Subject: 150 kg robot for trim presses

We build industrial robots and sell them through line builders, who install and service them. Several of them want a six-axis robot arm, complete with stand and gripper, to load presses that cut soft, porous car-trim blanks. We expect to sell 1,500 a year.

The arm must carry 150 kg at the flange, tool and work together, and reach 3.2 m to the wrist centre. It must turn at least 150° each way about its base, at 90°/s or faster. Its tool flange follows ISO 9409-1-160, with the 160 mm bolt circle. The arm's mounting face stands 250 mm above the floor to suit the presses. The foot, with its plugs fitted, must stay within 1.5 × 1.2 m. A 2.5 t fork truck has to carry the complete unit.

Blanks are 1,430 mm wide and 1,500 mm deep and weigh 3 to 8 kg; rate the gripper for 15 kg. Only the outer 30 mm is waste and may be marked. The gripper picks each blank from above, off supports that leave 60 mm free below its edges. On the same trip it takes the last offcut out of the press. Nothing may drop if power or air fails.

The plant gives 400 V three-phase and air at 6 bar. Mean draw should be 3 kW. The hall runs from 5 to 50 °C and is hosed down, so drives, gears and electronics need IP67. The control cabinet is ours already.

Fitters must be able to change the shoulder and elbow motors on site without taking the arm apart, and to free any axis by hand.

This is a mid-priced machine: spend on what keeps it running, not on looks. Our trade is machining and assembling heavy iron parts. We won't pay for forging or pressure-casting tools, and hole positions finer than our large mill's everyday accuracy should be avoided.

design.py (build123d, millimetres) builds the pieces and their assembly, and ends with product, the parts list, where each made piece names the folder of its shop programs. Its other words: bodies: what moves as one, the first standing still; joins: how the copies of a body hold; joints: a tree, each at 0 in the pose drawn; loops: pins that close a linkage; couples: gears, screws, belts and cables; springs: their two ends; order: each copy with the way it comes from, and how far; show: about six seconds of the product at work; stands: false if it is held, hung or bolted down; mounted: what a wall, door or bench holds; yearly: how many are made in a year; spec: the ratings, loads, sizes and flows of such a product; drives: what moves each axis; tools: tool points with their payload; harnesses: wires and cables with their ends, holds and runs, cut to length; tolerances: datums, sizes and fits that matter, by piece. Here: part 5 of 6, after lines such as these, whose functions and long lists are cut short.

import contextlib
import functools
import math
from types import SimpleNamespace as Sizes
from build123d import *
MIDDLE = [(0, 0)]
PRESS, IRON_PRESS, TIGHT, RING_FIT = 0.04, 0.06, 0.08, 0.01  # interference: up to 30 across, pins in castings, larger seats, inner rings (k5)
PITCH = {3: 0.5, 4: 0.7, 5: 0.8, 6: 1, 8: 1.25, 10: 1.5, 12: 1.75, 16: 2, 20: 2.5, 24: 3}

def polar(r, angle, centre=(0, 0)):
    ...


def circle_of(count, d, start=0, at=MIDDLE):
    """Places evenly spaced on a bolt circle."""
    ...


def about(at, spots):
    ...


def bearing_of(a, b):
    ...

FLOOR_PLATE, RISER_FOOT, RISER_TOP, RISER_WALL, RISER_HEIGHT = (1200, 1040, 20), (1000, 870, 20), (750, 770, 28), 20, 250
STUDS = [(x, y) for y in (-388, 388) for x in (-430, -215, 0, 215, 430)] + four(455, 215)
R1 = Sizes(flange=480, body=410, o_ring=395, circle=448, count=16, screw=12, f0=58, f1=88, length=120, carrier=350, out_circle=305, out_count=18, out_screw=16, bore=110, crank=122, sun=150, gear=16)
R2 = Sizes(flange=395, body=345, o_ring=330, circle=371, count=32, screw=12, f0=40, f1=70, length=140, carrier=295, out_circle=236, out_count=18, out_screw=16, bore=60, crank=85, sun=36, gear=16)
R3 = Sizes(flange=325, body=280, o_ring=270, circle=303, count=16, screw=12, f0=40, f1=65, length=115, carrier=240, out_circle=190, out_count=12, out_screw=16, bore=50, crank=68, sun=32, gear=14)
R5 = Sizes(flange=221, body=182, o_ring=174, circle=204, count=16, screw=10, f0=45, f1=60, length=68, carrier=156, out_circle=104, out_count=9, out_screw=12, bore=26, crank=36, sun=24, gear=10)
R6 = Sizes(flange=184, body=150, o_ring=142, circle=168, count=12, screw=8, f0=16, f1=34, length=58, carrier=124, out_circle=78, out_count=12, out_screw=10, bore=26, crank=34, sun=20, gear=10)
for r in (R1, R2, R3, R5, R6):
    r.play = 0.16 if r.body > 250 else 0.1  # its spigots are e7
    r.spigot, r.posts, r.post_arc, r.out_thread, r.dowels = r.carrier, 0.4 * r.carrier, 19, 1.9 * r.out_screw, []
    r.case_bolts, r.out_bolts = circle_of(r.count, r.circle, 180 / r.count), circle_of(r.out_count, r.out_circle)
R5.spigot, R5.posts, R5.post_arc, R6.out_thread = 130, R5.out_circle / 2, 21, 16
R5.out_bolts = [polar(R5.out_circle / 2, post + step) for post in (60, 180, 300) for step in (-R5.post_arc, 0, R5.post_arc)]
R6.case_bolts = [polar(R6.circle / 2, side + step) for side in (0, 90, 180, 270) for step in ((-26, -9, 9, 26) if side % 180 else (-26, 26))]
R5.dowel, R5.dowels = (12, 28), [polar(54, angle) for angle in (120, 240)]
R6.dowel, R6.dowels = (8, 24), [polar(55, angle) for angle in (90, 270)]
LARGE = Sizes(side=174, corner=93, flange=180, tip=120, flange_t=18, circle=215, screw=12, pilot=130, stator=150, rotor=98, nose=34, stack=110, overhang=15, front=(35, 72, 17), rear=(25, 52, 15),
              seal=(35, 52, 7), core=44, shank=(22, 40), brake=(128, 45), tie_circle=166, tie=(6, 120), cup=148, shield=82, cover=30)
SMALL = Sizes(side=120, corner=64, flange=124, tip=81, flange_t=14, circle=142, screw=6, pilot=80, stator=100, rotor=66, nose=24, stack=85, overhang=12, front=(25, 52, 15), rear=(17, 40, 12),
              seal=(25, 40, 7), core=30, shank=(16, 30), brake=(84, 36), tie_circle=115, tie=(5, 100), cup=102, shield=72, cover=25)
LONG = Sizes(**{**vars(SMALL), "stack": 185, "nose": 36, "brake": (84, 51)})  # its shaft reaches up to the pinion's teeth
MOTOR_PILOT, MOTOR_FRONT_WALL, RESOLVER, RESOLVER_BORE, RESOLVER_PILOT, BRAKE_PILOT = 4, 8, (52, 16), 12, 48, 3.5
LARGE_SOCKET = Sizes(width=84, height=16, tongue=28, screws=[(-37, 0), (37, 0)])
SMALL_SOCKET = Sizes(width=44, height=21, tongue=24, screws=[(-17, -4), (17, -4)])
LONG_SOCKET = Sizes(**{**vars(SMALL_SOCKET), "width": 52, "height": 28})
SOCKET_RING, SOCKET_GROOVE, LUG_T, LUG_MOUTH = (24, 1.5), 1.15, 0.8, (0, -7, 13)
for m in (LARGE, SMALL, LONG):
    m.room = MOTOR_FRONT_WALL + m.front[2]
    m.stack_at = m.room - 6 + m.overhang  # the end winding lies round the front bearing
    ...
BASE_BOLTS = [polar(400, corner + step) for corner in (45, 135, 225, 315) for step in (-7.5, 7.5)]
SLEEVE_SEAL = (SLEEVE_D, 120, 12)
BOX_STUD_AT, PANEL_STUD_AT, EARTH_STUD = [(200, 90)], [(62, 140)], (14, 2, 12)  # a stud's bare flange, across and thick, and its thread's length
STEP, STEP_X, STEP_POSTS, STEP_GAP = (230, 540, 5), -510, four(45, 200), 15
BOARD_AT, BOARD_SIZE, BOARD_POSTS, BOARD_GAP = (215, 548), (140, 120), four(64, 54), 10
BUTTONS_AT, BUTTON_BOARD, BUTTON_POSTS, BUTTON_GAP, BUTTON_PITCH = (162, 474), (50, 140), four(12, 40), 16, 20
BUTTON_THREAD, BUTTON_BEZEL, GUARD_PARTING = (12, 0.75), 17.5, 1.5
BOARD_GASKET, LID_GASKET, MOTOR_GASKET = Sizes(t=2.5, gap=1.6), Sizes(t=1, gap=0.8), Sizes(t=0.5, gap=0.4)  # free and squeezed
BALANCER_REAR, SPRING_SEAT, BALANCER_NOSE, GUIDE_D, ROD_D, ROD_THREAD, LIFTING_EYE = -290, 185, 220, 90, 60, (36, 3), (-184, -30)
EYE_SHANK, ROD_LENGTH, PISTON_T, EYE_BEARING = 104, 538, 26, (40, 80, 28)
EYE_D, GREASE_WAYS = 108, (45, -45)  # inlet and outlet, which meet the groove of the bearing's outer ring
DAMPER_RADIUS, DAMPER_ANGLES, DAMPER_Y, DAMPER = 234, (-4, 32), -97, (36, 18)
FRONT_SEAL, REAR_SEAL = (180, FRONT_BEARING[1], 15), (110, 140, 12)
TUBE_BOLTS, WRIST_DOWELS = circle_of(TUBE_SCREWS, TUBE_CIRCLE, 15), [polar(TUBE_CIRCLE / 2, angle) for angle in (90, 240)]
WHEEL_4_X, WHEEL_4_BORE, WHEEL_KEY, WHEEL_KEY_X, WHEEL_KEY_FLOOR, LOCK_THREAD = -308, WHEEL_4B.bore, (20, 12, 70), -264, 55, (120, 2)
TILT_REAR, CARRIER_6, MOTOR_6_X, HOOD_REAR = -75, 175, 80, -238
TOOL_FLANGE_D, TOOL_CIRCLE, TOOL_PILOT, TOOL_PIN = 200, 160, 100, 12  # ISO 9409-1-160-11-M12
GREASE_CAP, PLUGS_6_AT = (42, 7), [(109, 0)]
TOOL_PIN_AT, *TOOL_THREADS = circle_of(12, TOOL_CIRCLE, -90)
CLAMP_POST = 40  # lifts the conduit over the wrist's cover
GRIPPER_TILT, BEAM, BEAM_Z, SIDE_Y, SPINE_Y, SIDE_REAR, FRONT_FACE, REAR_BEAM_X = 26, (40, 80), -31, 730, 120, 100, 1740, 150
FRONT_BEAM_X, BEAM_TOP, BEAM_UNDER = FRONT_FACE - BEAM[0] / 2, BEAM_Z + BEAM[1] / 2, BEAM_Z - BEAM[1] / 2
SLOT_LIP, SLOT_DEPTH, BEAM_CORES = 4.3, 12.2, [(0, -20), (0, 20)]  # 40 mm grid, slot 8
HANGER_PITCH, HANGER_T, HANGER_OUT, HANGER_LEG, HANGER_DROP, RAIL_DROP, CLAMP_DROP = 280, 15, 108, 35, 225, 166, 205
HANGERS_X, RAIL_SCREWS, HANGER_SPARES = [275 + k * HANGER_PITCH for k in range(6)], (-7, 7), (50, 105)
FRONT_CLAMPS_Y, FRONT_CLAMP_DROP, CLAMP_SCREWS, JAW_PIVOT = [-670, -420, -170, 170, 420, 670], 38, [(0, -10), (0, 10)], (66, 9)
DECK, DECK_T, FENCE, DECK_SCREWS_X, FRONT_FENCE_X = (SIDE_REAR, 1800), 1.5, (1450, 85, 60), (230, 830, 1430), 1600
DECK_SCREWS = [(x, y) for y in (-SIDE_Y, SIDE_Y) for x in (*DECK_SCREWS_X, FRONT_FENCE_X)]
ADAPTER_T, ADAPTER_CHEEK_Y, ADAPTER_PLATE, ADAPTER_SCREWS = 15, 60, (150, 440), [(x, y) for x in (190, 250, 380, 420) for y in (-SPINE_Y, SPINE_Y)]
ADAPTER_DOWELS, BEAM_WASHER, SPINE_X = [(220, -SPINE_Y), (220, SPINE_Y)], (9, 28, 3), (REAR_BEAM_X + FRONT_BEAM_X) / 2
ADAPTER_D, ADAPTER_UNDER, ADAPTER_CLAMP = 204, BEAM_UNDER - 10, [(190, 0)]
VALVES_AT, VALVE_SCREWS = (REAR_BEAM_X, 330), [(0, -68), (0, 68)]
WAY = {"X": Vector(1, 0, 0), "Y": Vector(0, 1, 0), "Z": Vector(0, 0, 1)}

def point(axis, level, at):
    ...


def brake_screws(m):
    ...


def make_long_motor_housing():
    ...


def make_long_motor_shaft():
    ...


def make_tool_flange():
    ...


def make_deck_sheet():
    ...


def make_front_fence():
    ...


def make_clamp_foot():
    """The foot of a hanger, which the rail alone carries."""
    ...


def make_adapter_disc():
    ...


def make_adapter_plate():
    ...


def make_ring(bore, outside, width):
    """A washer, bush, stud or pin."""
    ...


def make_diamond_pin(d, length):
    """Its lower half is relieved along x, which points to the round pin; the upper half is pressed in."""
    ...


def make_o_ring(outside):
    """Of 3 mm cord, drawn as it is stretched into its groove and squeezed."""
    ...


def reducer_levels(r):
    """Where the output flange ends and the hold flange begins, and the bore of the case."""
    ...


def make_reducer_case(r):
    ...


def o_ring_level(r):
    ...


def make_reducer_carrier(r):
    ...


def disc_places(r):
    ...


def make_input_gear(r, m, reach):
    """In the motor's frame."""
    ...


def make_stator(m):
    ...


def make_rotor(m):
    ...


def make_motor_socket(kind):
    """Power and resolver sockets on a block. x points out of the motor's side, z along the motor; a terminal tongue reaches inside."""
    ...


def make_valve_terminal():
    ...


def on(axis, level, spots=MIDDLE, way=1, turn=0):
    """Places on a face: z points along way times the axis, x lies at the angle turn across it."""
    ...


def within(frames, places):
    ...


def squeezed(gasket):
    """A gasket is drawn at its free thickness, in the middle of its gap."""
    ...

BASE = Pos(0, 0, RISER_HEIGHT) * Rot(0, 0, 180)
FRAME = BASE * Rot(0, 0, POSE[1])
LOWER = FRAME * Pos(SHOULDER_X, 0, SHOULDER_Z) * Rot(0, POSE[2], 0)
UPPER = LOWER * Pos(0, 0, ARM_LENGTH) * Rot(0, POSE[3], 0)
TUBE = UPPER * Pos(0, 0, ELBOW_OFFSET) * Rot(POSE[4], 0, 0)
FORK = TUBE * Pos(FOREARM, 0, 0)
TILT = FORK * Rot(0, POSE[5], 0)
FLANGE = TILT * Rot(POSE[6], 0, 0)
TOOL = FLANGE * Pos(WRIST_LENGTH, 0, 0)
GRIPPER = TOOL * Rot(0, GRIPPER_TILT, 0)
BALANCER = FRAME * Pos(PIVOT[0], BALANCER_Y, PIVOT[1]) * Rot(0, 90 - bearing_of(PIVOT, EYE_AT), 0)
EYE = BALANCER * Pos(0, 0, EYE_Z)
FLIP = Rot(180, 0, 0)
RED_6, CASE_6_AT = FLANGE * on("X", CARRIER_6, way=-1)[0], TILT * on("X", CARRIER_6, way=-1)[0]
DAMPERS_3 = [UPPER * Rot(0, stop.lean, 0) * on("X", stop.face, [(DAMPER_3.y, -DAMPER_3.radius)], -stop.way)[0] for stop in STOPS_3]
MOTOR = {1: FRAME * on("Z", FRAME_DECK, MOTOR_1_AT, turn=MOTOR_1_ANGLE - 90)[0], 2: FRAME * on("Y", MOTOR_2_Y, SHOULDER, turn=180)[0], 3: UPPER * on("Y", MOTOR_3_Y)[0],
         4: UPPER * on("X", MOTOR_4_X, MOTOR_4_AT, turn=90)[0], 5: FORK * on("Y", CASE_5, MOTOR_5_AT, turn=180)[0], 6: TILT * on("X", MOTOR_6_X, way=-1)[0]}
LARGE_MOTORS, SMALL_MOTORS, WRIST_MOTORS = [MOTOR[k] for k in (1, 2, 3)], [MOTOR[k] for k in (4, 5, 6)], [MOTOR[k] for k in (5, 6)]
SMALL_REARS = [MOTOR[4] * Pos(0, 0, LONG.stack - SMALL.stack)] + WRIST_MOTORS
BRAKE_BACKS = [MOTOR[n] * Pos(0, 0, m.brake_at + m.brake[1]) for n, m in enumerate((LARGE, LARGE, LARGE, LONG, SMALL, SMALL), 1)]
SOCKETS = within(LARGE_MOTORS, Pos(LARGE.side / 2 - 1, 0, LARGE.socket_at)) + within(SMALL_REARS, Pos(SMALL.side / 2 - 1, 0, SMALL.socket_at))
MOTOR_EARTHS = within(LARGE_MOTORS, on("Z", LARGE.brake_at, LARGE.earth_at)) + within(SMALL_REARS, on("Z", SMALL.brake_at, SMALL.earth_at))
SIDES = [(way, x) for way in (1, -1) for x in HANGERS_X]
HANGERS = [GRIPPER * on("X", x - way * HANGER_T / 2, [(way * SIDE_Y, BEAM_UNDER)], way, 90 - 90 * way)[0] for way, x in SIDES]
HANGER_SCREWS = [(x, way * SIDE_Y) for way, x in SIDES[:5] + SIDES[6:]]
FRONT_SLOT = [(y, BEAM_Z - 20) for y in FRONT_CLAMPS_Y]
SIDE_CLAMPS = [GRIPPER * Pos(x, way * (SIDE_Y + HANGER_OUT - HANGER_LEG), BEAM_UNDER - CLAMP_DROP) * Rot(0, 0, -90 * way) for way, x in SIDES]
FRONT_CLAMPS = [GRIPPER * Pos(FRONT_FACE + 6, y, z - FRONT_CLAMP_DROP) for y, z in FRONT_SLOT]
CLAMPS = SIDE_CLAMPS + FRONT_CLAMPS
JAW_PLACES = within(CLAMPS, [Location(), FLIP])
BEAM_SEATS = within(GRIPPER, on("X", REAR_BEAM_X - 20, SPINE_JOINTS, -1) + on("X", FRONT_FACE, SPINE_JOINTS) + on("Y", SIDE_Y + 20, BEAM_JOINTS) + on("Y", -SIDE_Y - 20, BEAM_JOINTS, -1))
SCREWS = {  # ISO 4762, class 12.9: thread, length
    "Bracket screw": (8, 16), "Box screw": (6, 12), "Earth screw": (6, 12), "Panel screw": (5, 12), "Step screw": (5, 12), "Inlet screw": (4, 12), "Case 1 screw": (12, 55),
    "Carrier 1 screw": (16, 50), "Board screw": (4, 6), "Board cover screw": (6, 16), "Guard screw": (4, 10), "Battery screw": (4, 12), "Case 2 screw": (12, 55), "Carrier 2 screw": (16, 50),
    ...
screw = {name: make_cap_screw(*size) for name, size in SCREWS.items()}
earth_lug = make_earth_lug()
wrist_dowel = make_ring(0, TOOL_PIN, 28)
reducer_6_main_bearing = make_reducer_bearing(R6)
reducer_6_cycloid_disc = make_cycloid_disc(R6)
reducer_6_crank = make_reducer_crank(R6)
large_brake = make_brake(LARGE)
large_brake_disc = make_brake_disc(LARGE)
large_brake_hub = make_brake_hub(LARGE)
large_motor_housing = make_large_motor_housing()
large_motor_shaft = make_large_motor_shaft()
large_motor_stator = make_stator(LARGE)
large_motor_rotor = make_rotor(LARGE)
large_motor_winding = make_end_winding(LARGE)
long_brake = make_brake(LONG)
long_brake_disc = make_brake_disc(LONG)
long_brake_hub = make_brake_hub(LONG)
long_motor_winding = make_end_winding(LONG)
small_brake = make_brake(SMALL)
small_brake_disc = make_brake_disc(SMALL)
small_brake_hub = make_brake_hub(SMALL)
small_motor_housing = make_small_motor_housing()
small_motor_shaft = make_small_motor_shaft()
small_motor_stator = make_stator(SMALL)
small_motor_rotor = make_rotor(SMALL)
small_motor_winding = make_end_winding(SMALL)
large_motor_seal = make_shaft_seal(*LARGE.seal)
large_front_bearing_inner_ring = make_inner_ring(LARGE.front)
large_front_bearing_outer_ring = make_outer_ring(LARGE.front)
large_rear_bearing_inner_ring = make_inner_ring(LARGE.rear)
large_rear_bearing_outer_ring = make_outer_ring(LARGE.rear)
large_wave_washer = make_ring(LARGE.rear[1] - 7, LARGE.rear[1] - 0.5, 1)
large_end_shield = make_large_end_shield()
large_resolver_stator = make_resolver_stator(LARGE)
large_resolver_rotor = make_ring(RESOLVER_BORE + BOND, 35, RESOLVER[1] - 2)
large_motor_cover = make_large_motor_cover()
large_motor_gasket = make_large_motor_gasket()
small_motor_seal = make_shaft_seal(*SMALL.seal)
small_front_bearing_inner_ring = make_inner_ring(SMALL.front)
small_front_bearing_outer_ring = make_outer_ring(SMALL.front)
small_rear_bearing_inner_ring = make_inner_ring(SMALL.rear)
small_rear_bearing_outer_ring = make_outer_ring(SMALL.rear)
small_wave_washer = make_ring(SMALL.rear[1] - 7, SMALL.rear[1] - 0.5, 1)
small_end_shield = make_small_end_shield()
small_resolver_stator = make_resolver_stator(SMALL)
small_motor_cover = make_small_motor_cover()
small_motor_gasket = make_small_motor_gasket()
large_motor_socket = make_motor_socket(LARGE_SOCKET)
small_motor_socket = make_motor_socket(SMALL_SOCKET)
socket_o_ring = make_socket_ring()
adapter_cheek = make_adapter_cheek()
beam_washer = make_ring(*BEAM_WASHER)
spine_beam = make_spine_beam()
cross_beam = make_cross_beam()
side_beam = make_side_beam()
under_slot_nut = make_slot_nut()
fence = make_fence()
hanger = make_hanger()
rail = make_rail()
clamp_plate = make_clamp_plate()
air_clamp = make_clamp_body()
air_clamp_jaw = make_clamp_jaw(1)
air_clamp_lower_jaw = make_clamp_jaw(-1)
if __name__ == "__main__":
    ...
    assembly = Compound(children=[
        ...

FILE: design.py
        CASE_6_AT * make_reducer_case(R6),  # Reducer 6 case-1
        CASE_6_AT * Pos(0, 0, o_ring_level(R6)) * make_o_ring(R6.body),  # Reducer 6 O-ring-1
        RED_6 * make_reducer_carrier(R6),  # Reducer 6 carrier-1
        *[place * reducer_6_main_bearing for place in within(RED_6, [Pos(0, 0, reducer_levels(R6)[0]) * FLIP, Pos(0, 0, reducer_levels(R6)[1])])],  # Reducer 6 main bearing
        *[place * reducer_6_cycloid_disc for place in within(RED_6, disc_places(R6))],  # Reducer 6 cycloid disc
        *[place * reducer_6_crank for place in within(RED_6, on("Z", 0, circle_of(3, 2 * R6.crank)))],  # Reducer 6 crank
        *[place * screw["Case 6 screw"] for place in within(CASE_6_AT, on("Z", R6.f0, R6.case_bolts, -1))],  # Case 6 screw
        *[place * screw["Carrier 6 screw"] for place in within(RED_6, on("Z", -8, R6.out_bolts, -1))],  # Carrier 6 screw
        MOTOR[6] * make_input_gear(R6, SMALL, CARRIER_6 - MOTOR_6_X - R6.length - 2),  # Reducer 6 input gear-1
        FLANGE * make_tool_flange(),  # Tool flange-1
        FLANGE * on("X", CARRIER_6 - R6.dowel[1] / 2, R6.dowels)[0] * make_ring(0, R6.dowel[0] + RING_FIT, R6.dowel[1]),  # Flange dowel-1
        FLANGE * on("X", CARRIER_6 - R6.dowel[1] / 2, R6.dowels, turn=bearing_of(*R6.dowels))[1] * make_diamond_pin(*R6.dowel),  # Flange diamond pin-1
        FLANGE * on("X", CARRIER_6)[0] * make_ring(0, GREASE_CAP[0] + 0.3, GREASE_CAP[1]),  # Grease cap-1
        # ---- motors 1 to 3 are large, 4 is long, 5 and 6 are small
        *[place * large_brake for place in within(LARGE_MOTORS, Pos(0, 0, LARGE.brake_at))],  # Large brake
        *[place * large_brake_disc for place in within(LARGE_MOTORS, Pos(0, 0, LARGE.brake_at))],  # Large brake disc
        *[place * large_brake_hub for place in within(LARGE_MOTORS, Pos(0, 0, LARGE.brake_at))],  # Large brake hub
        *[place * screw["Large brake screw"] for place in within(LARGE_MOTORS, on("Z", LARGE.brake_at + LARGE.brake[1] + 3, brake_screws(LARGE)))],  # Large brake screw
        *[place * large_motor_housing for place in LARGE_MOTORS],  # Large motor housing
        *[place * large_motor_shaft for place in LARGE_MOTORS],  # Large motor shaft

        *[place * large_motor_stator for place in LARGE_MOTORS],  # Large motor stator
        *[place * large_motor_rotor for place in LARGE_MOTORS],  # Large motor rotor
        *[place * large_motor_winding for place in within(LARGE_MOTORS, [Pos(0, 0, LARGE.stack_at) * FLIP, Pos(0, 0, LARGE.stack_at + LARGE.stack)])],  # Large motor winding
        *[place * long_brake for place in within(MOTOR[4], Pos(0, 0, LONG.brake_at))],  # Long brake
        *[place * long_brake_disc for place in within(MOTOR[4], Pos(0, 0, LONG.brake_at))],  # Long brake disc
        *[place * long_brake_hub for place in within(MOTOR[4], Pos(0, 0, LONG.brake_at))],  # Long brake hub
        *[place * screw["Long brake screw"] for place in within(MOTOR[4], on("Z", LONG.brake_at + LONG.brake[1] + 3, brake_screws(LONG)))],  # Long brake screw
        MOTOR[4] * make_long_motor_housing(),  # Long motor housing-1
        MOTOR[4] * make_long_motor_shaft(),  # Long motor shaft-1
        MOTOR[4] * make_stator(LONG),  # Long motor stator-1
        MOTOR[4] * make_rotor(LONG),  # Long motor rotor-1
        *[place * long_motor_winding for place in within(MOTOR[4], [Pos(0, 0, LONG.stack_at) * FLIP, Pos(0, 0, LONG.stack_at + LONG.stack)])],  # Long motor winding
        *[place * small_brake for place in within(WRIST_MOTORS, Pos(0, 0, SMALL.brake_at))],  # Small brake
        *[place * small_brake_disc for place in within(WRIST_MOTORS, Pos(0, 0, SMALL.brake_at))],  # Small brake disc
        *[place * small_brake_hub for place in within(WRIST_MOTORS, Pos(0, 0, SMALL.brake_at))],  # Small brake hub
        *[place * screw["Small brake screw"] for place in within(WRIST_MOTORS, on("Z", SMALL.brake_at + SMALL.brake[1] + 3, brake_screws(SMALL)))],  # Small brake screw
        *[place * small_motor_housing for place in WRIST_MOTORS],  # Small motor housing
        *[place * small_motor_shaft for place in WRIST_MOTORS],  # Small motor shaft
        *[place * small_motor_stator for place in WRIST_MOTORS],  # Small motor stator
        *[place * small_motor_rotor for place in WRIST_MOTORS],  # Small motor rotor
        *[place * small_motor_winding for place in within(WRIST_MOTORS, [Pos(0, 0, SMALL.stack_at) * FLIP, Pos(0, 0, SMALL.stack_at + SMALL.stack)])],  # Small motor winding
        *[place * large_motor_seal for place in within(LARGE_MOTORS, Pos(0, 0, 4) * FLIP)],  # Large motor seal
        *[place * large_front_bearing_inner_ring for place in within(LARGE_MOTORS, Pos(0, 0, MOTOR_FRONT_WALL))],  # Large front bearing inner ring
        *[place * large_front_bearing_outer_ring for place in within(LARGE_MOTORS, Pos(0, 0, MOTOR_FRONT_WALL))],  # Large front bearing outer ring
        *[place * large_rear_bearing_inner_ring for place in within(LARGE_MOTORS, Pos(0, 0, LARGE.housing - 5))],  # Large rear bearing inner ring
        *[place * large_rear_bearing_outer_ring for place in within(LARGE_MOTORS, Pos(0, 0, LARGE.housing - 5))],  # Large rear bearing outer ring
        *[place * large_wave_washer for place in within(LARGE_MOTORS, Pos(0, 0, LARGE.housing - 5 + LARGE.rear[2]))],  # Large wave washer
        *[place * large_end_shield for place in LARGE_MOTORS],  # Large end shield
        *[place * large_resolver_stator for place in BRAKE_BACKS[:3]],  # Large resolver stator
        *[place * large_resolver_rotor for place in within(BRAKE_BACKS[:3], Pos(0, 0, 2))],  # Large resolver rotor
        *[place * large_motor_gasket for place in within(LARGE_MOTORS, Pos(0, 0, LARGE.cover_at) * squeezed(MOTOR_GASKET))],  # Large motor gasket
        *[place * large_motor_cover for place in within(LARGE_MOTORS, Pos(0, 0, MOTOR_GASKET.gap))],  # Large motor cover
        *[place * screw["Large tie screw"] for place in within(LARGE_MOTORS, on("Z", LARGE.length + MOTOR_GASKET.gap - 7, circle_of(4, LARGE.tie_circle, 45)))],  # Large tie screw
        *[place * screw["Large motor screw"] for place in within(LARGE_MOTORS, on("Z", LARGE.flange_t, circle_of(4, LARGE.circle, 45)))],  # Large motor screw
        *[place * small_motor_seal for place in within(SMALL_MOTORS, Pos(0, 0, 4) * FLIP)],  # Small motor seal
        *[place * small_front_bearing_inner_ring for place in within(SMALL_MOTORS, Pos(0, 0, MOTOR_FRONT_WALL))],  # Small front bearing inner ring
        *[place * small_front_bearing_outer_ring for place in within(SMALL_MOTORS, Pos(0, 0, MOTOR_FRONT_WALL))],  # Small front bearing outer ring
        *[place * small_rear_bearing_inner_ring for place in within(SMALL_REARS, Pos(0, 0, SMALL.housing - 5))],  # Small rear bearing inner ring
        *[place * small_rear_bearing_outer_ring for place in within(SMALL_REARS, Pos(0, 0, SMALL.housing - 5))],  # Small rear bearing outer ring
        *[place * small_wave_washer for place in within(SMALL_REARS, Pos(0, 0, SMALL.housing - 5 + SMALL.rear[2]))],  # Small wave washer
        *[place * small_end_shield for place in SMALL_REARS],  # Small end shield
        *[place * small_resolver_stator for place in BRAKE_BACKS[3:]],  # Small resolver stator
        *[place * large_resolver_rotor for place in within(BRAKE_BACKS[3:], Pos(0, 0, 2))],  # Small resolver rotor
        *[place * small_motor_gasket for place in within(SMALL_REARS, Pos(0, 0, SMALL.cover_at) * squeezed(MOTOR_GASKET))],  # Small motor gasket
        *[place * small_motor_cover for place in within(SMALL_REARS, Pos(0, 0, MOTOR_GASKET.gap))],  # Small motor cover
        *[place * screw["Small tie screw"] for place in within(SMALL_REARS, on("Z", SMALL.length + MOTOR_GASKET.gap - 7, circle_of(4, SMALL.tie_circle, 45)))],  # Small tie screw
        *[place * screw["Small motor screw"] for place in within(SMALL_MOTORS, on("Z", SMALL.flange_t, circle_of(4, SMALL.circle, 45)))],  # Small motor screw
        *[place * large_motor_socket for place in SOCKETS[:3]],  # Large motor socket
        SOCKETS[3] * make_motor_socket(LONG_SOCKET),  # Long motor socket-1
        *[place * small_motor_socket for place in SOCKETS[4:]],  # Small motor socket
        *[place * socket_o_ring for place in within(SOCKETS, on("X", SOCKET_GROOVE / 2))],  # Socket O-ring
        *[place * screw["Socket screw"] for place in within(SOCKETS[:3], on("X", 8, LARGE_SOCKET.screws)) + within(SOCKETS[3:], on("X", 8, SMALL_SOCKET.screws))],  # Socket screw
        *[place * earth_lug for place in MOTOR_EARTHS],  # Earth lug
        *[place * screw["Motor earth screw"] for place in within(MOTOR_EARTHS, Pos(0, 0, LUG_T))],  # Motor earth screw
        # ---- gripper
        TOOL * make_adapter_disc(),  # Adapter disc-1
        TOOL * on("X", -15, [TOOL_PIN_AT])[0] * make_ring(0, TOOL_PIN, 28),  # Tool dowel-1
        *[place * screw["Tool screw"] for place in within(TOOL, on("X", ADAPTER_T, circle_of(6, TOOL_CIRCLE)))],  # Tool screw
        *[place * adapter_cheek for place in [GRIPPER * on("Y", way * ADAPTER_CHEEK_Y + ADAPTER_T / 2, way=-1)[0] for way in (1, -1)]],  # Adapter cheek
        GRIPPER * Pos(0, 0, ADAPTER_UNDER) * make_adapter_plate(),  # Adapter plate-1
        *[place * spine_beam for place in within(GRIPPER, on("Z", BEAM_Z, [(SPINE_X, y) for y in (SPINE_Y, -SPINE_Y)]))],  # Spine beam
        *[place * cross_beam for place in within(GRIPPER, on("Z", BEAM_Z, [(REAR_BEAM_X, 0), (FRONT_BEAM_X, 0)], turn=90))],  # Cross beam
        *[place * side_beam for place in within(GRIPPER, on("Z", BEAM_Z, [(0, SIDE_Y), (0, -SIDE_Y)]))],  # Side beam
        *[place * beam_washer for place in BEAM_SEATS],  # Beam washer
        *[place * screw["Beam screw"] for place in within(BEAM_SEATS, Pos(0, 0, BEAM_WASHER[2]))],  # Beam screw
        *[place * under_slot_nut for place in within(GRIPPER, on("Z", BEAM_UNDER + SLOT_LIP, HANGER_SCREWS + ADAPTER_SCREWS, -1) + on("Z", BEAM_UNDER + SLOT_LIP, about(VALVES_AT, VALVE_SCREWS), -1, 90))],  # Under slot nut
        *[place * under_slot_nut for place in within(GRIPPER, on("Z", BEAM_TOP - SLOT_LIP, DECK_SCREWS))],  # Top slot nut
        *[place * under_slot_nut for place in within(GRIPPER, on("X", FRONT_FACE - SLOT_LIP, FRONT_SLOT))],  # Front slot nut
        *[place * screw["Adapter screw"] for place in within(GRIPPER, on("Z", ADAPTER_UNDER, ADAPTER_SCREWS, -1))],  # Adapter screw
        *[place * wrist_dowel for place in within(GRIPPER, on("Z", ADAPTER_UNDER, ADAPTER_DOWELS))],  # Adapter dowel
        GRIPPER * Pos(0, 0, BEAM_TOP) * make_deck_sheet(),  # Deck sheet-1
        *[place * fence for place in [GRIPPER * Pos(DECK_SCREWS_X[1], way * SIDE_Y, BEAM_TOP + DECK_T) * Rot(0, 0, 90 * way) for way in (1, -1)]],  # Fence
        GRIPPER * Pos(FRONT_FENCE_X, 0, BEAM_TOP + DECK_T) * make_front_fence(),  # Front fence-1
        *[place * screw["Deck screw"] for place in within(GRIPPER, on("Z", BEAM_TOP + 2 * DECK_T, DECK_SCREWS))],  # Deck screw
        *[place * hanger for place in HANGERS[:5] + HANGERS[6:]],  # Hanger
        HANGERS[5] * make_clamp_foot(),  # Clamp foot-1
        *[place * screw["Hanger screw"] for place in within(GRIPPER, on("Z", BEAM_UNDER - 30, HANGER_SCREWS, -1))],  # Hanger screw
        *[place * rail for place in [GRIPPER * on("Y", way * (SIDE_Y + HANGER_OUT), [(x, BEAM_UNDER - RAIL_DROP)], way)[0] for way, x in SIDES[1::3]]],  # Rail
        *[place * screw["Rail screw"] for place in [GRIPPER * on("Y", way * (SIDE_Y + HANGER_OUT + 6), [(x, BEAM_UNDER - RAIL_DROP + z)], way)[0] for way, x in SIDES for z in RAIL_SCREWS]],  # Rail screw
        *[place * clamp_plate for place in within(GRIPPER, on("X", FRONT_FACE, FRONT_SLOT))],  # Clamp plate
        *[place * screw["Clamp plate screw"] for place in within(GRIPPER, on("X", FRONT_FACE + 6, FRONT_SLOT))],  # Clamp plate screw
        *[place * air_clamp for place in CLAMPS],  # Air clamp
        *[place * air_clamp_jaw for place in JAW_PLACES[::2]],  # Air clamp jaw
        *[place * air_clamp_lower_jaw for place in JAW_PLACES[1::2]],  # Air clamp lower jaw
        *[place * screw["Side clamp screw"] for place in within(SIDE_CLAMPS, on("X", -HANGER_LEG, CLAMP_SCREWS, -1))],  # Side clamp screw
        *[place * screw["Front clamp screw"] for place in within(FRONT_CLAMPS, on("X", -6, CLAMP_SCREWS, -1))],  # Front clamp screw
        GRIPPER * on("Z", BEAM_UNDER, [VALVES_AT], -1)[0] * make_valve_terminal(),  # Valve terminal-1
        *[place * screw["Valve screw"] for place in within(GRIPPER, on("Z", BEAM_UNDER - 6, about(VALVES_AT, VALVE_SCREWS), -1))],  # Valve screw
    ])


# ================================================================ pieces
PAINT, RISER_PAINT, BLACK = "#d9d6cb paint", "#6f767b paint", "black paint"
IRON, CAST_ALU, GEAR_STEEL, S235, S355, DC01, ALU_SHEET = "ductile iron", "aluminium A356", "case-hardening steel 16MnCr5", "mild steel S235", "structural steel S355", "steel DC01", "aluminium 5052-H32"
MADE = [
    (IRON, PAINT, ["Base", "Frame", "Lower arm", "Arm housing", "Tube shaft", "Arm extension", "Wrist fork", "Tilt housing", "Balancer housing", "Rod eye", "Pivot bracket"]),
    (CAST_ALU, PAINT, ["Gear cover", "Wrist gear cover", "Wrist cable cover", "Motor hood", "Large motor housing", "Long motor housing", "Small motor housing", "Large end shield", "Small end shield",
                       "Large motor cover", "Small motor cover"]),
    (GEAR_STEEL, "steel", ["Axis 1 pinion", "Axis 1 wheel", "Axis 4 pinion", "Axis 4 first wheel", "Axis 4 pinion shaft", "Axis 4 wheel", "Axis 5 pinion", "Axis 5 idler", "Axis 5 wheel"]),
    ("alloy steel 42CrMo4", "steel", ["Large motor shaft", "Long motor shaft", "Small motor shaft", "Crank pin", "Side shaft", "Idler pin"]),
    ("alloy steel 42CrMo4", "chrome", ["Piston rod"]),
    ("steel C45", "steel", ["Piston", "Crank spacer", "Cable sleeve", "Motor 5 plate"]),
    (S355, PAINT, ["Stop pin"]),
    ("steel C45", PAINT, ["Guide sleeve", "Axis 6 adapter"]),
    ("steel C45", "blackened steel", ["Tool flange", "Journal"]),
    ("spring steel", "blackened steel", ["Outer spring", "Middle spring", "Inner spring"]),
    (S235, "#cfc8b2 paint", ["Floor plate"]),
    (S235, RISER_PAINT, ["Riser foot", "Riser top", "Riser end wall", "Riser side wall"]),
    (S235, PAINT, ["Balancer lid", "Adapter disc", "Adapter cheek", "Adapter plate"]),
    (DC01, PAINT, ["Connector panel", "Board cover", "Battery lid", "Balancer cap", "Outlet cover"]),
    (DC01, BLACK, ["Port cover"]),
    (S355, PAINT, ["Connector box"]),
    (S355, BLACK, ["Cable mast", "Balancer bracket", "Rear bracket"]),
    (S355, "zinc steel", ["Base bracket", "Hub bracket", "Top bracket", "Elbow bracket", "Tray bar"]),
    (ALU_SHEET, "aluminium", ["Step plate", "Deck sheet", "Fence", "Front fence"]),
    ("aluminium 6061-T6", "#7a7468 paint", ["Hanger", "Clamp foot", "Rail", "Clamp plate"]),
    ("aluminium 6063-T6", "aluminium", ["Side beam", "Cross beam", "Spine beam"]),
    ("TPE", "black rubber", ["Core plug"]),
    ("PA6", "black plastic", ["Button guard"]),
    ("FR4", "green", ["Measurement board", "Brake release board"]),
    ("steel C45", "steel", ["Locating sleeve", "Preload shim"]),
    ("foam", "black rubber", ["Board gasket"]),
    ("rubber NBR", "black rubber", ["Lid gasket", "Large motor gasket", "Small motor gasket"]),
]
PIECES = {name: {"folder": name.lower().replace(" ", "_"), "material": material, "finish": finish} for material, finish, names in MADE for name in names}
PIECES |= {name: {"bought": f"ISO4762 M{m}x{length}"} for name, (m, length) in SCREWS.items()}


def buy(what, material, finish, grams, **more):
    """One bought article; grams names its pieces with the mass of each."""
    for name, mass in grams.items():
        PIECES[name] = {"bought": what, "material": material, "finish": finish, "grams": round(mass, 1), **more}


def threads(axis, m, start, end, spots=MIDDLE, male=False, pitch=None):
    return [{"male": male, "d": m, "pitch": pitch or PITCH[m], "from": list(point(axis, start, spot)), "to": list(point(axis, end, spot))} for spot in spots]


REDUCERS = {1: (R1, "hollow, RV-320C class", 35.61, 92, 3136), 2: (R2, "RV-700N class", 249, 85, 7000), 3: (R3, "RV-500N class", 209, 55, 4900), 5: (R5, "RV-125N class", 61, 13.9, 1225), 6: (R6, "RV-60N class", 101, 9, 600)}
for n, (r, kind, ratio, kg, torque) in REDUCERS.items():
    feed = {1: "centre gear", 5: "input shaft"}.get(n, "input gear")
    shares = {"case": 265, "carrier": 400, "main bearing": 22, "cycloid disc": 100, "crank": 23, feed: {1: 32, 2: 5.5, 3: 4.5, 5: 14, 6: 8}[n]}
    buy(f"cycloidal reducer, {kind}, ratio {ratio}, {torque} N m, with angular-contact main bearings and output seal", "steel", "steel", {f"Reducer {n} {part}": kg * share for part, share in shares.items()})
    PIECES[f"Reducer {n} case"]["finish"] = PAINT
    if r is not R5:
        PIECES[f"Reducer {n} carrier"]["threads"] = threads("Z", r.out_screw, 0, r.out_thread, r.out_bolts)
    buy(f"O-ring {r.o_ring} x 3, NBR 70", "rubber NBR", "black rubber", {f"Reducer {n} O-ring": r.body / 36})
BEARINGS = {"Centre bearing": ("sealed ball bearing 61824-2RS, greased for life, 120 x 150 x 16", 650), "Eye bearing": ("sealed spherical roller bearing BS2-2208-2RS with grease groove, 40 x 80 x 28", 570),
            "Front tube bearing": ("taper roller bearing 32932, 160 x 220 x 38", 4200), "Rear tube bearing": ("taper roller bearing 32926, 130 x 180 x 32", 2400),
            "Pinion shaft bearing": ("cylindrical roller bearing NJ206 E, 30 x 62 x 16", 210), "Input bearing": ("ball bearing 6003, 17 x 35 x 10", 40), "Idler bearing": ("ball bearing 6204, 20 x 47 x 14", 110),
            "Journal bearing": ("sealed ball bearing 61816, 80 x 100 x 10", 150), "Large front bearing": ("sealed ball bearing 6207, 35 x 72 x 17", 290),
            "Large rear bearing": ("shielded ball bearing 6205, 25 x 52 x 15", 130), "Small front bearing": ("sealed ball bearing 6205, 25 x 52 x 15", 130),
            "Small rear bearing": ("shielded ball bearing 6203, 17 x 40 x 12", 65)}
for name, (what, grams) in BEARINGS.items():
    buy(what, "bearing steel 100Cr6", "steel", {f"{name} inner ring": 0.6 * grams, f"{name} outer ring": 0.4 * grams})
for name, (d, outside, width) in {"Sleeve seal": SLEEVE_SEAL, "Front tube seal": FRONT_SEAL, "Rear tube seal": REAR_SEAL, "Large motor seal": LARGE.seal, "Small motor seal": SMALL.seal}.items():
    buy(f"rotary shaft seal {d} x {outside} x {width}, type A, FKM", "rubber FKM", "black rubber", {name: d * width / 14})
for size, rating, kg, copper in (("Large", "150 x 110, 36 N m, 6.6 kW, 400 V", 12.1, 600), ("Long", "100 x 185, 27.5 N m, 3.2 kW, 400 V", 9.5, 180), ("Small", "100 x 85, 12.8 N m, 2.3 kW, 400 V", 4.3, 180)):
    buy(f"frameless AC servo motor {rating}, with PTC", "laminated silicon steel", "steel", {f"{size} motor stator": 640 * kg, f"{size} motor rotor": 260 * kg, f"{size} motor winding": copper})
    PIECES[f"{size} motor winding"] |= {"material": "copper", "finish": "copper"}
for size, rating, grams in (("Large", "60 N m", 2900), ("Long", "48 N m, twin disc", 1400), ("Small", "24 N m", 1000)):
    buy(f"spring-applied brake {rating}, 24 V, with hexagon hub", "steel", "blackened steel", {f"{size} brake": 0.9 * grams, f"{size} brake disc": 0.075 * grams, f"{size} brake hub": 0.025 * grams})
for size in ("Large", "Small"):
    buy(f"brushless resolver size 21 on a {size.lower()} flange", "steel", "zinc steel", {f"{size} resolver stator": 190, f"{size} resolver rotor": 70})
buy("motor socket block, M23 power and M12 signal, IP67", "zinc", PAINT, {"Large motor socket": 260})
buy("motor socket block, M17 power and M12 signal, IP67", "zinc", PAINT, {"Long motor socket": 160})
buy("motor socket block, M12 power 630 V and M12 signal, IP67", "zinc", "nickel", {"Small motor socket": 120})
buy("heavy-duty panel socket, size 16, modular inserts, with flange gasket and sealed back shell, IP67", "aluminium A380", "dark grey paint", {"Panel socket": 320})
buy("heavy-duty hood plug, size 16, with locking levers", "aluminium A380", BLACK, {"Floor cable plug": 380})
buy("M23 panel socket, 12 pins, with sealed back shell, IP67", "zinc", "nickel", {"Signal socket": 80}, threads=threads("Z", 23, 24, 8, male=True, pitch=1))
buy("M23 cable plug, 12 pins", "zinc", "black plastic", {"Signal plug": 110}, threads=threads("Z", 23, 10, 24, pitch=1))
buy("primary lithium battery pack 7.2 V 3.6 Ah, two cells with their fuse, on an adhesive pad", "ABS", "black plastic", {"Battery": 50})
buy("hexagon weld nut DIN929 M4", "mild steel", PAINT, {"Weld nut": 1.3}, threads=threads("Z", 4, 0, 3.5))
buy("hexagon weld nut DIN929 M5", "mild steel", PAINT, {"Panel nut": 1.9}, threads=threads("Z", 5, 0, 4))
buy("earthing weld stud M6 x 12 with flange, masked in coating", "mild steel", "copper", {"Earth stud": 5}, threads=threads("Z", 6, sum(EARTH_STUD[1:]), EARTH_STUD[1], male=True))
buy("angled crimp lug M4, tinned, with its earth lead", "copper", "nickel", {"Earth lug": 1.2})
buy("screw plug DIN908 M16x1.5 with sealing ring", "steel", "blackened steel", {"Oil plug": 24}, threads=threads("Z", 16, 0, -12, male=True, pitch=1.5))
buy("taper screw plug DIN906 M16x1.5", "steel", "blackened steel", {"Taper plug": 13}, threads=threads("Z", 16, 0, -10, male=True, pitch=1.5))
buy("taper screw plug DIN906 M10x1", "steel", "blackened steel", {"Small taper plug": 4}, threads=threads("Z", 10, 0, -8, male=True, pitch=1))
buy("sealed panel push button 12 mm, momentary, 5 A at 28 V DC (3 A inductive), IP67, with board pins, seal and nut", "PA6", "black plastic", {"Push button": 6, "Button nut": 1})
PIECES["Push button"]["threads"] = threads("Z", BUTTON_THREAD[0], 0, -9, male=True, pitch=BUTTON_THREAD[1])
PIECES["Button nut"] |= {"material": "brass C360", "finish": "nickel", "threads": threads("Z", BUTTON_THREAD[0], 0, 2.5, pitch=BUTTON_THREAD[1])}
buy("split cable grommet for a bore of 50, gel-filled round each wire, IP67", "rubber EPDM", "black rubber", {"Harness seal": 40})
buy("sealing cap VK 42 x 7, rubber on a steel cup", "rubber NBR", "black rubber", {"Grease cap": 14})
buy("rubber buffer 36 x 18, stud M8", "rubber NBR", "#cfccc2 rubber", {"Damper": 40}, threads=threads("Z", 8, 0, -12, male=True))
buy("buffer block 76 x 28 x 50, solid polyurethane 95 Shore A, bonded to a steel plate", "TPU", "#cfccc2 rubber", {"Small damper": 120, "Damper plate": 80})
PIECES["Damper plate"] |= {"material": "mild steel", "finish": "zinc steel"}
buy("conduit clamp size 29 with snap lid, stud M8", "PA6", "black plastic", {"Conduit clamp": 35}, threads=threads("Z", 8, 0, -12, male=True))
buy("grommet strip for 3 mm sheet, cut to length", "rubber EPDM", "black rubber", {"Outlet grommet": 4})
buy("cable tie mount, stud M8", "PA6", "black plastic", {"Tie mount": 30}, threads=threads("Z", 8, 0, -12, male=True))
buy("wrapped bush 60 x 65 x 30, PTFE lined", "phosphor bronze", "bronze", {"Guide bush": 110})
buy("wrapped bush 40 x 44 x 12, PTFE lined", "phosphor bronze", "bronze", {"Pivot bush": 25})
buy("hexagon nut DIN934 M36x3, thread lock", "steel", "zinc steel", {"Piston nut": 380}, threads=threads("Z", ROD_THREAD[0], 0, 29, pitch=ROD_THREAD[1]))
buy("slotted lock nut KM24, M120x2", "steel", "steel", {"Lock nut": 1080}, threads=threads("Z", LOCK_THREAD[0], 0, 20, pitch=LOCK_THREAD[1]))
buy("tab washer MB24, DIN5406", "steel", "steel", {"Tab washer": 70})
buy("diamond locating pin 8 x 24, hardened", "steel", "steel", {"Cover diamond pin": 8, "Flange diamond pin": 8})
buy("diamond locating pin 12 x 28, hardened", "steel", "steel", {"Wrist diamond pin": 21, "Tilt diamond pin": 21})
buy("parallel pin ISO 8734 8 x 24, hardened", "steel", "steel", {"Flange dowel": 9.5})
buy("parallel pin ISO 8734 12 x 28, hardened", "steel", "steel", {"Tilt dowel": 25})
buy("projection weld washer 6.4 x 12 x 1.6", "mild steel", PAINT, {"Gasket washer": 1})
buy("large washer DIN440 R 9 x 28 x 3", "steel", "zinc steel", {"Beam washer": 13})
buy("parallel key DIN6885 A 20 x 12 x 70", "steel C45", "steel", {"Wheel key": 124})
buy("male-female hexagon standoff M8 x 40 + 12", "steel", "blackened steel", {"Clamp post": 68}, threads=threads("Z", 8, 0, -12, male=True) + threads("Z", 8, CLAMP_POST, CLAMP_POST - 16))
buy("male-female hexagon standoff M5 x 15 + 8", "steel", "zinc steel", {"Step post": 6}, threads=threads("Z", 5, 0, -8, male=True) + threads("Z", 5, STEP_GAP, 2))
buy("male-female hexagon standoff M4 x 10 + 8", "brass C360", "brass", {"Board post": 4}, threads=threads("Z", 4, 0, -8, male=True) + threads("Z", 4, BOARD_GAP, 2))
buy("weld standoff 8 x 16, blind M4 at both ends", "mild steel", PAINT, {"Button post": 5}, threads=threads("Z", 4, 0, 6) + threads("Z", 4, BUTTON_GAP, BUTTON_GAP - 6))
buy("radial gripper with its air cylinder, bore 25, two toothed jaws of 90 degrees on toggle links, spring closed, 6 bar", "aluminium 6061-T6", "#77756f paint", {"Air clamp": 300, "Air clamp jaw": 60, "Air clamp lower jaw": 60})
buy("valve terminal 24 V, three 3/2 valves, fieldbus, IP67", "aluminium 6061-T6", BLACK, {"Valve terminal": 650})
buy("T-slot nut for profile, slot 8, M8, drop-in, steel", "mild steel", "zinc steel", {f"{side} slot nut": 12.6 for side in ("Under", "Top", "Front")}, threads=threads("Z", 8, 1.2, -6.4))
for size, d, grams in (("Large", LARGE.rear[1], 2), ("Small", SMALL.rear[1], 1.4)):
    buy(f"wave washer for a bearing of {d} outside, free height 3", "spring steel", "blackened steel", {f"{size} wave washer": grams})
PIECES |= {"Outlet nut": {"bought": "ISO4032 M8"}, "Step nut": {"bought": "ISO4032 M5"}, "Earth washer": {"bought": "ISO7089 M6"}, "Earth nut": {"bought": "ISO4032 M6"}}
PIECES |= {"Stop screw": {"bought": "ISO4026 M10x16"}, "Grease screw": {"bought": "ISO4026 M6x8"}, "Socket O-ring": {"bought": "ORING 24x1.5"}}
PIECES |= {"Cover dowel": {"bought": "ISO2338 8x24"}, "Tool dowel": {"bought": "ISO2338 12x28"}, "Wrist dowel": {"bought": "ISO2338 12x28"}, "Adapter dowel": {"bought": "ISO2338 12x28"}}
PIECES["Air clamp"]["threads"] = threads("X", 5, 0, 13, CLAMP_SCREWS)
for name in ("Air clamp jaw", "Air clamp lower jaw"):
    PIECES[name] |= {"material": "steel C45", "finish": "brass"}
PIECES |= {"Riser stud": {"bought": "ROD M20x80"}, "Riser washer": {"bought": "ISO7089 M20"}, "Riser nut": {"bought": "ISO4032 M20"}, "Base washer": {"bought": "ISO7089 M24"}, "Base bolt": {"bought": "ISO4017 M24x65"}}
PIECES["Floor plate"]["threads"] = threads("Z", 20, FLOOR_PLATE[2], 0, STUDS)
PIECES["Piston rod"]["threads"] = threads("Z", ROD_THREAD[0], 42, 6, male=True, pitch=ROD_THREAD[1])
PIECES["Rod eye"]["threads"] = threads("Z", ROD_THREAD[0], -EYE_SHANK, 47 - EYE_SHANK, pitch=ROD_THREAD[1])


# ================================================================ order of assembly, with the body and the joins of each copy
BODIES, JOINS = {"base": []}, []


def where(frame, x=0, y=0, z=0):
    return [round(v, 4) for v in (frame * Pos(x, y, z)).position]


def toward(frame, way):
    """A direction of that frame, given as "+X", "-Z" or a vector."""
    way = WAY[way[1]] * int(way[0] + "1") if isinstance(way, str) else Vector(way).normalized()
    return [round(v, 8) for v in (frame * Pos(way)).position - frame.position]


def many(name, count, first=1):
    return [f"{name}-{k}" for k in range(first, first + count)]


def put(body, copies, frame=None, way=None, travel=60, then=(), **joins):
    """One step: copies of one body, or {body: copies}. then: further (way, travel) moves outward. joins: press, glue, weld or snap, each with what they are joined to."""
    names = []
    for owner, own in (copies if body is None else {body: copies}).items():
        own = [name if name[-1].isdigit() else name + "-1" for name in ([own] if isinstance(own, str) else own)]
        BODIES.setdefault(owner, []).extend(own)
        names += own
    for how, others in joins.items():
        JOINS.extend([name, other, how] for name in names for other in ([others] if isinstance(others, str) else others))
    if then:
        return {"put": names, "path": [[round(far * v, 5) for v in toward(frame, heading)] for heading, far in ((way, travel), *then)]}
    return {"put": names} | ({"from": toward(frame, way), "travel": travel} if way else {})


def put_round(body, name, spots, frame, way, travel, first=1):
    """Fasteners that are brought in from the four sides, and then go home along their axis."""
    sides = [round(bearing_of(MIDDLE[0], spot) / 90) % 4 for spot in spots]
    return [put(body, [f"{name}-{first + k}" for k, own in enumerate(sides) if own == side], frame, way, travel, [(point(way[1], 0, polar(1, 90 * side)), 400)]) for side in sorted(set(sides))]


def group(name, steps, frame, way, travel):
    return [{"group": name, "steps": steps}, {"put": ["@" + name], "from": toward(frame, way), "travel": travel}]


def put_bearing(name, k, inner, outer, frame, way, travel=60, shaft=None, bore=None):
    rings = f"{name} inner ring-{k}", f"{name} outer ring-{k}"
    JOINS.extend([ring, seat_of, "press"] for ring, seat_of in zip(rings, (shaft, bore)) if seat_of)
    return put(None, {inner: rings[0], outer: rings[1]}, frame, way, travel)


def put_reducer(n, case, carrier, frame, way, travel, more=None):
    unit = f"Reducer {n}"
    inside = [f"{unit} carrier"] + many(f"{unit} main bearing", 2) + many(f"{unit} cycloid disc", 2) + many(f"{unit} crank", 3)
    steps = [put(None, {case: f"{unit} case", carrier: inside, **(more or {})}), put(case, f"{unit} O-ring") | {"in_place": "opened"}]
    return group(f"reducer {n}", steps, frame, way, travel)


def motor_names(n):
    """The size of its active parts with their copy's number, and the size of its frame with that copy's number."""
    return (("Large", n, "Large", n) if n < 4 else ("Long", 1, "Small", 1) if n == 4 else ("Small", n - 4, "Small", n - 3))


def motor_steps(n, body, gear):
    size, i, frame, k = motor_names(n)
    at, rotor, housing, shaft, cover = MOTOR[n], f"rotor {n}", f"{size} motor housing-{i}", f"{size} motor shaft-{i}", f"{frame} motor cover-{k}"
    JOINS.extend([[f"{size} motor stator-{i}", housing, "glue"], [f"{size} brake hub-{i}", shaft, "press"], [f"{frame} resolver rotor-{k}", shaft, "glue"]])
    return [put(body, housing), put(body, [f"{size} motor stator-{i}"] + many(f"{size} motor winding", 2, 2 * i - 1), at, "+Z", 230),
            *group(rotor, [put(rotor, shaft), put(rotor, f"{size} motor rotor-{i}", at, "+Z", 290, glue=shaft), put_bearing(f"{frame} front bearing", k, rotor, body, at, "-Z", 80, shaft=shaft),
                           put_bearing(f"{frame} rear bearing", k, rotor, body, at, "+Z", 100, shaft=shaft)], at, "+Z", 300),
            put(body, f"{frame} motor seal-{k}", at, "-Z", press=housing), put(body, f"{frame} wave washer-{k}", at, "+Z", 90), put(body, f"{frame} end shield-{k}", at, "+Z", 100),
            put(rotor, gear, at, "-Z", press=shaft),  # while the shaft's rear end is free and stands on the press's table, so that no force passes the bearings
            put(body, f"Earth lug-{n}", at, "+Z", 90), put(body, f"Motor earth screw-{n}", at, "+Z", 90),
            put(None, {body: f"{size} brake-{i}", rotor: [f"{size} brake hub-{i}", f"{size} brake disc-{i}"]}, at, "+Z", 80), put(None, {body: f"{frame} resolver stator-{k}", rotor: f"{frame} resolver rotor-{k}"}, at, "+Z"),
            put(body, many(f"{size} brake screw", 3, 3 * i - 2), at, "+Z", 90), put(body, f"Socket O-ring-{n}", at, "+X"), put(body, f"{size} motor socket-{i}", at, "+X"), put(body, many("Socket screw", 2, 2 * n - 1), at, "+X"),
            *group(f"cover {n}", [put(body, cover), put(body, f"{frame} motor gasket-{k}", at, "-Z", glue=cover)], at, "+Z", 60), put(body, many(f"{frame} tie screw", 4, 4 * k - 3), at, "+Z", 140)]


def motor_screws(n, body):
    _, _, frame, k = motor_names(n)
    return put(body, many(f"{frame} motor screw", 4, 4 * k - 3), MOTOR[n], "+Z", 340)


def put_motor(n, body, gear, travel=100):
    return [*group(f"motor {n}", motor_steps(n, body, gear), MOTOR[n], "+Z", travel), motor_screws(n, body)]


WALLS = many("Riser end wall", 2) + many("Riser side wall", 2)
RISER_STEPS = [put("base", "Riser foot"), put("base", WALLS[:2], BASE, "+Z", weld="Riser foot-1"), put("base", WALLS[2:], BASE, "+Z", 200, weld="Riser foot-1"), put("base", "Riser top", BASE, "+Z", weld=WALLS),  # MAG fillets
               put("base", many("Locating sleeve", 2), BASE, "+Z", press="Riser top-1")]

AXIS_1_STEPS = [
    put("frame", "Frame"), put("frame", "Stop pin", FRAME, "-Z", 80), put("frame", ["Stop screw", "Taper plug-2"], FRAME, "+X"), put("frame", "Taper plug-4", FRAME, "-X"),
    *group("centre gear", [put("centre gear", "Reducer 1 centre gear"), put("centre gear", "Axis 1 wheel", BASE, "+Z", press="Reducer 1 centre gear-1"),
                           put_bearing("Centre bearing", 1, "centre gear", "frame", BASE, "+Z", shaft="Reducer 1 centre gear-1"),
                           put_bearing("Centre bearing", 2, "centre gear", "base", BASE, "-Z", shaft="Reducer 1 centre gear-1")], BASE, "-Z", 130),
    *put_reducer(1, "frame", "base", BASE, "-Z", 100), put("frame", many("Case 1 screw", R1.count), BASE, "-Z", 120),
    put("base", "Base", BASE, "-Z", 130), put("base", many("Carrier 1 screw", R1.out_count), BASE, "-Z", 200), put("base", "Cable sleeve", BASE, "-Z", 400, press="Base-1"),
    put("frame", "Sleeve seal", BASE, "+Z", press="Frame-1"), put("base", "Taper plug-1", BASE, "+Y", 100), put("base", "Base bracket", BASE, "-Z", 150), put("base", many("Bracket screw", 2), BASE, "-Z", 20)]
BALANCER_STEPS = [
    put("balancer", "Balancer housing"),
    *group("guide", [put("balancer", "Guide sleeve"), put("balancer", "Guide bush-1", BALANCER, "+Z", press="Guide sleeve-1"), put("balancer", "Guide bush-2", BALANCER, "-Z", press="Guide sleeve-1")], BALANCER, "+Z", 150),
    put("balancer", many("Guide screw", 4), BALANCER, "+Z"), put("balancer", ["Outer spring", "Middle spring", "Inner spring"], BALANCER, "-Z", 500),
    *group("piston", [put("rod", "Piston rod"), put("rod", "Piston", BALANCER, "-Z"), put("rod", "Piston nut", BALANCER, "-Z")], BALANCER, "-Z", 730),
    put("balancer", "Balancer lid", BALANCER, "-Z"),  # a press pushes it home against the springs
    put("balancer", "Balancer bracket", BALANCER, "-Z", 130), put("balancer", many("Lid screw", 8), BALANCER, "-Z"),
    put("rod", "Rod eye", BALANCER, "+Z"),  # screwed on with thread lock
    put_bearing("Eye bearing", 1, "lower arm", "rod", BALANCER, "+Y", shaft="Crank pin-1", bore="Rod eye-1"), put("lower arm", "Crank spacer", BALANCER, "+Y"),
    *[put("rod", f"Grease screw-{k}", EYE * Rot(0, lean, 0), "+Z") for k, lean in enumerate(GREASE_WAYS, 1)]]
for k, way in ((1, "+Y"), (2, "-Y")):
    BALANCER_STEPS += [put("balancer", f"Pivot bush-{k}", FRAME, way, press="Balancer housing-1"),
                       *group(f"pivot {k}", [put("frame", f"Pivot bracket-{k}"), put("frame", f"Side shaft-{k}", FRAME, way, press=f"Pivot bracket-{k}")], FRAME, way, 60)]
TILT_STEPS = [
    put("tilt", "Tilt housing"), put_bearing("Journal bearing", 1, "tube", "tilt", TILT, "+Y", bore="Tilt housing-1"),
    *group("axis 6 drive", [put("tilt", "Axis 6 adapter"), put("tilt", "Small taper plug-1", TILT, "+Z"), put("tilt", "Small taper plug-2", TILT, "-Z"), *put_motor(6, "tilt", "Reducer 6 input gear")], TILT, "+X", 260),
    *put_reducer(6, "tilt", "flange", TILT, "+X", 60), put("tilt", many("Case 6 screw", R6.count), TILT, "+X", 110),
    *group("tool flange", [put("flange", "Tool flange"), put("flange", ["Flange dowel", "Flange diamond pin"], TILT, "-X", press="Tool flange-1")], TILT, "+X", 60),
    put("flange", many("Carrier 6 screw", R6.out_count), TILT, "+X"), put("flange", "Grease cap", TILT, "+X", press="Tool flange-1")]
WRIST_STEPS = [
    put("tube", "Wrist fork"), *group("tilt unit", TILT_STEPS, TILT, "+X", 400), put("tilt", ["Tilt dowel", "Tilt diamond pin"], FORK, "-Y", 100, press="Tilt housing-1"),
    *put_reducer(5, "tube", "tilt", FORK, "-Y", 100, {"input 5": "Reducer 5 input shaft"}), put("tube", many("Case 5 screw", R5.count), FORK, "-Y"), put("tilt", many("Carrier 5 screw", R5.out_count), FORK, "-Y", 120),
    put("tube", "Journal", FORK, "+Y"), put("tube", many("Journal screw", 4), FORK, "+Y"), put("tube", many("Idler pin", 2), FORK, "-Y", press="Wrist fork-1"),
    *group("axis 5 drive", [put("tube", "Motor 5 plate"), *put_motor(5, "tube", "Axis 5 pinion")], FORK, "-Y", 300), put("tube", many("Plate screw", 4), FORK, "-Y"),
    put("input 5", "Axis 5 wheel", FORK, "-Y", press="Reducer 5 input shaft-1"), put_bearing("Input bearing", 1, "input 5", "tube", FORK, "-Y", shaft="Reducer 5 input shaft-1")]
for k in (1, 2):
    WRIST_STEPS += group(f"idler {k}", [put(f"idler {k}", f"Axis 5 idler-{k}"), put_bearing("Idler bearing", k, "tube", f"idler {k}", FORK, "+Y", shaft=f"Idler pin-{k}", bore=f"Axis 5 idler-{k}")], FORK, "-Y", 60)
WRIST_STEPS += [put("tube", ["Cover dowel-2", "Cover diamond pin-2"], FORK, "-Y", press="Wrist fork-1"), put("tube", "Wrist gear cover", FORK, "-Y"), put("tube", many("Wrist cover screw", 10), FORK, "-Y"),  # on flange sealant
                put("tube", many("Oil plug", 2, 8), FORK, "-Y"), put("tube", "Tray bar", FORK, "+Y"), put("tube", many("Tray screw", 2), FORK, "+Y")]


def put_damper(k):
    at = DAMPERS_3[k - 1]
    JOINS.append([f"Small damper-{k}", f"Damper plate-{k}", "glue"])
    return [put("arm housing", [f"Small damper-{k}", f"Damper plate-{k}"], UPPER, "-Y"), put("arm housing", many("Damper screw", 2, 2 * k - 1), at, "+Z", 75)]


def jaw_copy(j):
    return f"Air clamp {'jaw' if j % 2 else 'lower jaw'}-{(j + 1) // 2}"


def put_clamps(first, way):
    return [put(None, {"flange": f"Air clamp-{k}", **{f"jaw {j}": jaw_copy(j) for j in (2 * k - 1, 2 * k)}}, GRIPPER, way, 30) for k in range(first, first + 6)]


def put_beam_screws(first, way):
    return [put("flange", many(name, 4, first), GRIPPER, way, 80) for name in ("Beam washer", "Beam screw")]


GRIPPER_STEPS = [
    put("flange", "Cross beam-1"), put("flange", many("Under slot nut", 2, 20), GRIPPER, "+Y", 520), put("flange", many("Spine beam", 2), GRIPPER, "+X"), *put_beam_screws(1, "-X"),
    put("flange", many("Under slot nut", 8, 12), GRIPPER, "+X", 1550), put("flange", "Cross beam-2", GRIPPER, "+X"), put("flange", many("Front slot nut", 6), GRIPPER, "+Y", 1500), *put_beam_screws(5, "+X")]
for k, out, inward in ((0, "+Y", "-Y"), (1, "-Y", "+Y")):
    GRIPPER_STEPS += [put("flange", f"Side beam-{k + 1}", GRIPPER, out), *put_beam_screws(9 + 4 * k, out),
                      put("flange", many("Under slot nut", 5 + k, 1 + 5 * k) + many("Top slot nut", 4, 5 - 4 * k), GRIPPER, "-X", 1650), put("flange", many("Hanger", 5 + k, 1 + 5 * k), GRIPPER, "-Z"),
                      put("flange", many("Hanger screw", 5 + k, 1 + 5 * k), GRIPPER, "-Z"), put("flange", many("Rail", 2, 1 + 2 * k), GRIPPER, out), *([] if k else [put("flange", "Clamp foot", GRIPPER, "-Z")]),
                      put("flange", many("Rail screw", 12, 1 + 12 * k), GRIPPER, out), *put_clamps(1 + 6 * k, inward), put("flange", many("Side clamp screw", 12, 1 + 12 * k), GRIPPER, out)]
GRIPPER_STEPS += [put("flange", many("Clamp plate", 6), GRIPPER, "+X"), put("flange", many("Clamp plate screw", 6), GRIPPER, "+X"), *put_clamps(13, "+X"), put("flange", many("Front clamp screw", 12), GRIPPER, "-X", 30),
                  put("flange", "Valve terminal", GRIPPER, "-Z"), put("flange", many("Valve screw", 2), GRIPPER, "-Z"), put("flange", "Deck sheet", GRIPPER, "+Z"), put("flange", many("Fence", 2) + ["Front fence"], GRIPPER, "+Z"),
                  put("flange", many("Deck screw", 8), GRIPPER, "+Z", 120)]
ORDER = [  # screws of brackets, covers and the gripper take thread lock; the others hold by their preload
    put("base", "Floor plate"), put("base", many("Riser stud", len(STUDS)), BASE, "+Z"), *group("riser", RISER_STEPS, BASE, "+Z", 100),
    *put_round("base", "Riser washer", STUDS, BASE, "+Z", 60), *put_round("base", "Riser nut", STUDS, BASE, "+Z", 60),
    *group("axis 1", AXIS_1_STEPS, BASE, "+Z", 60), *put_round("base", "Base washer", BASE_BOLTS, BASE, "+Z", 90), *put_round("base", "Base bolt", BASE_BOLTS, BASE, "+Z", 140),
    put("base", many("Earth washer", 3), BASE, "-X"), put("base", many("Earth screw", 3), BASE, "-X"),
    *group("box", [put("base", "Connector box"), put("base", many("Panel nut", 4), BASE, "+X", 20, [("+Z", 200)], weld="Connector box-1"), put("base", "Earth stud-1", BASE, "-X", 180, weld="Connector box-1")], BASE, "-X", 60),
    put("base", many("Box screw", 4), BASE, "-X", 180), put("base", "Earth washer-4", BASE, "-X", 180), put("base", "Earth nut-1", BASE, "-X", 180),
    put("frame", "Oil plug-1", FRAME, "+Z"), put("frame", many("Oil plug", 3, 2), FRAME, "+Y"), put("frame", "Cable mast", FRAME, "+Z", 20, [("-X", 25), ("+Z", 700)]), put("frame", many("Bracket screw", 2, 3), FRAME, "+Z", 55, [("-Y", 700)]),
    *put_motor(1, "frame", "Axis 1 pinion"),
    put("frame", many("Board post", 4), FRAME, "+Y", 120), put("frame", "Measurement board", FRAME, "+Y", 120), put("frame", many("Board screw", 4), FRAME, "+Y", 120),
    *put_reducer(2, "frame", "lower arm", FRAME, "-Y", 120), put("frame", many("Case 2 screw", R2.count), FRAME, "-Y", 100),
    *group("lower arm", [put("lower arm", "Lower arm"), put("lower arm", many("Core plug", 2), LOWER, "+Y", snap="Lower arm-1"), put("lower arm", "Tie mount", LOWER, "+X"),
                         *[put("lower arm", f"Damper-{k + 1}", LOWER * Rot(0, DAMPER_ANGLES[k], 0), way, 30) for k, way in enumerate(("-X", "+X"))]], FRAME, "-Y", 130),
    put("lower arm", many("Carrier 2 screw", R2.out_count), FRAME, "-Y", 250), *put_motor(2, "frame", "Reducer 2 input gear", 170),
    *group("balancer", BALANCER_STEPS, FRAME, "-X", 300),  # the unloading tool, bolted to the open lid, pushes the rod out until the crank pin is in; the cap then takes its place
    put("frame", many("Pivot screw", 2), FRAME, "-X", 110, [("+Y", 400)]), put("frame", many("Pivot screw", 2, 3), FRAME, "-X", 60, [("-Y", 200)]), put("lower arm", "Crank pin", FRAME, "-Y", 180, press="Lower arm-1"),
    put("balancer", "Balancer cap", BALANCER, "-Z"), put("balancer", many("Cap screw", 4), BALANCER, "-Z"),
    *group("arm housing", [put("arm housing", "Arm housing"), *put_reducer(3, "arm housing", "lower arm", UPPER, "-Y", 130), put("arm housing", many("Case 3 screw", R3.count), UPPER, "-Y", 90),
                           *put_damper(1), *put_damper(2)], UPPER, "+Y", 60),
    put("lower arm", many("Carrier 3 screw", R3.out_count), LOWER, "-Y", 250), put("lower arm", many("Hub bracket", 2), LOWER, "-Y", 200), put("lower arm", many("Bracket screw", 4, 5), LOWER, "-Y", 200),
    put("arm housing", ["Elbow bracket", "Oil plug-5", "Taper plug-3"], UPPER, "+Y"), put("arm housing", many("Bracket screw", 2, 11), UPPER, "+Y"), *put_motor(3, "arm housing", "Reducer 3 input gear", 200),
    *group("tube", [put("tube", "Tube shaft"), put("arm housing", "Front tube seal", UPPER, "-X", 570, press="Arm housing-1"),
                    put_bearing("Front tube bearing", 1, "tube", "arm housing", UPPER, "-X", 550, shaft="Tube shaft-1", bore="Arm housing-1")], UPPER, "+X", 570),
    put_bearing("Rear tube bearing", 1, "tube", "arm housing", UPPER, "-X", 180, bore="Arm housing-1"), put("tube", "Preload shim", UPPER, "-X", 150), put("tube", "Wheel key", TUBE, "+Y", 12, [("-X", 145)]),
    *group("pinion shaft", [put("pinion shaft", "Axis 4 pinion shaft"), put("pinion shaft", "Axis 4 first wheel", UPPER, "+X", press="Axis 4 pinion shaft-1"),
                            put_bearing("Pinion shaft bearing", 1, "pinion shaft", "arm housing", UPPER, "+X", shaft="Axis 4 pinion shaft-1")], UPPER, "-X", 150),
    put("tube", "Axis 4 wheel", UPPER, "-X", 150, press="Tube shaft-1"), put("tube", "Tab washer", UPPER, "-X"), put("tube", "Lock nut", UPPER, "-X"),  # the wheel goes on warm
    put_bearing("Pinion shaft bearing", 2, "pinion shaft", "arm housing", UPPER, "-X", shaft="Axis 4 pinion shaft-1"),
    put("arm housing", ["Cover dowel", "Cover diamond pin"], UPPER, "-X", press="Arm housing-1"),
    *group("gear cover", [put("arm housing", "Gear cover"), put("arm housing", "Rear tube seal", UPPER, "+X", 100, press="Gear cover-1")], UPPER, "-X", 100),  # on flange sealant
    put("arm housing", many("Gear cover screw", 10), UPPER, "-X", 100), put("arm housing", ["Rear bracket"] + many("Oil plug", 2, 6), UPPER, "-X"), put("arm housing", many("Bracket screw", 2, 13), UPPER, "-X"),
    *put_motor(4, "arm housing", "Axis 4 pinion"), put("arm housing", "Top bracket", UPPER, "+Z"), put("arm housing", many("Bracket screw", 2, 9), UPPER, "+Z"),
    put("tube", "Arm extension", TUBE, "+X"), *put_round("tube", "Tube screw", TUBE_BOLTS, TUBE, "-X", 55), put("tube", ["Wrist dowel", "Wrist diamond pin"], TUBE, "+X", press="Arm extension-1"),
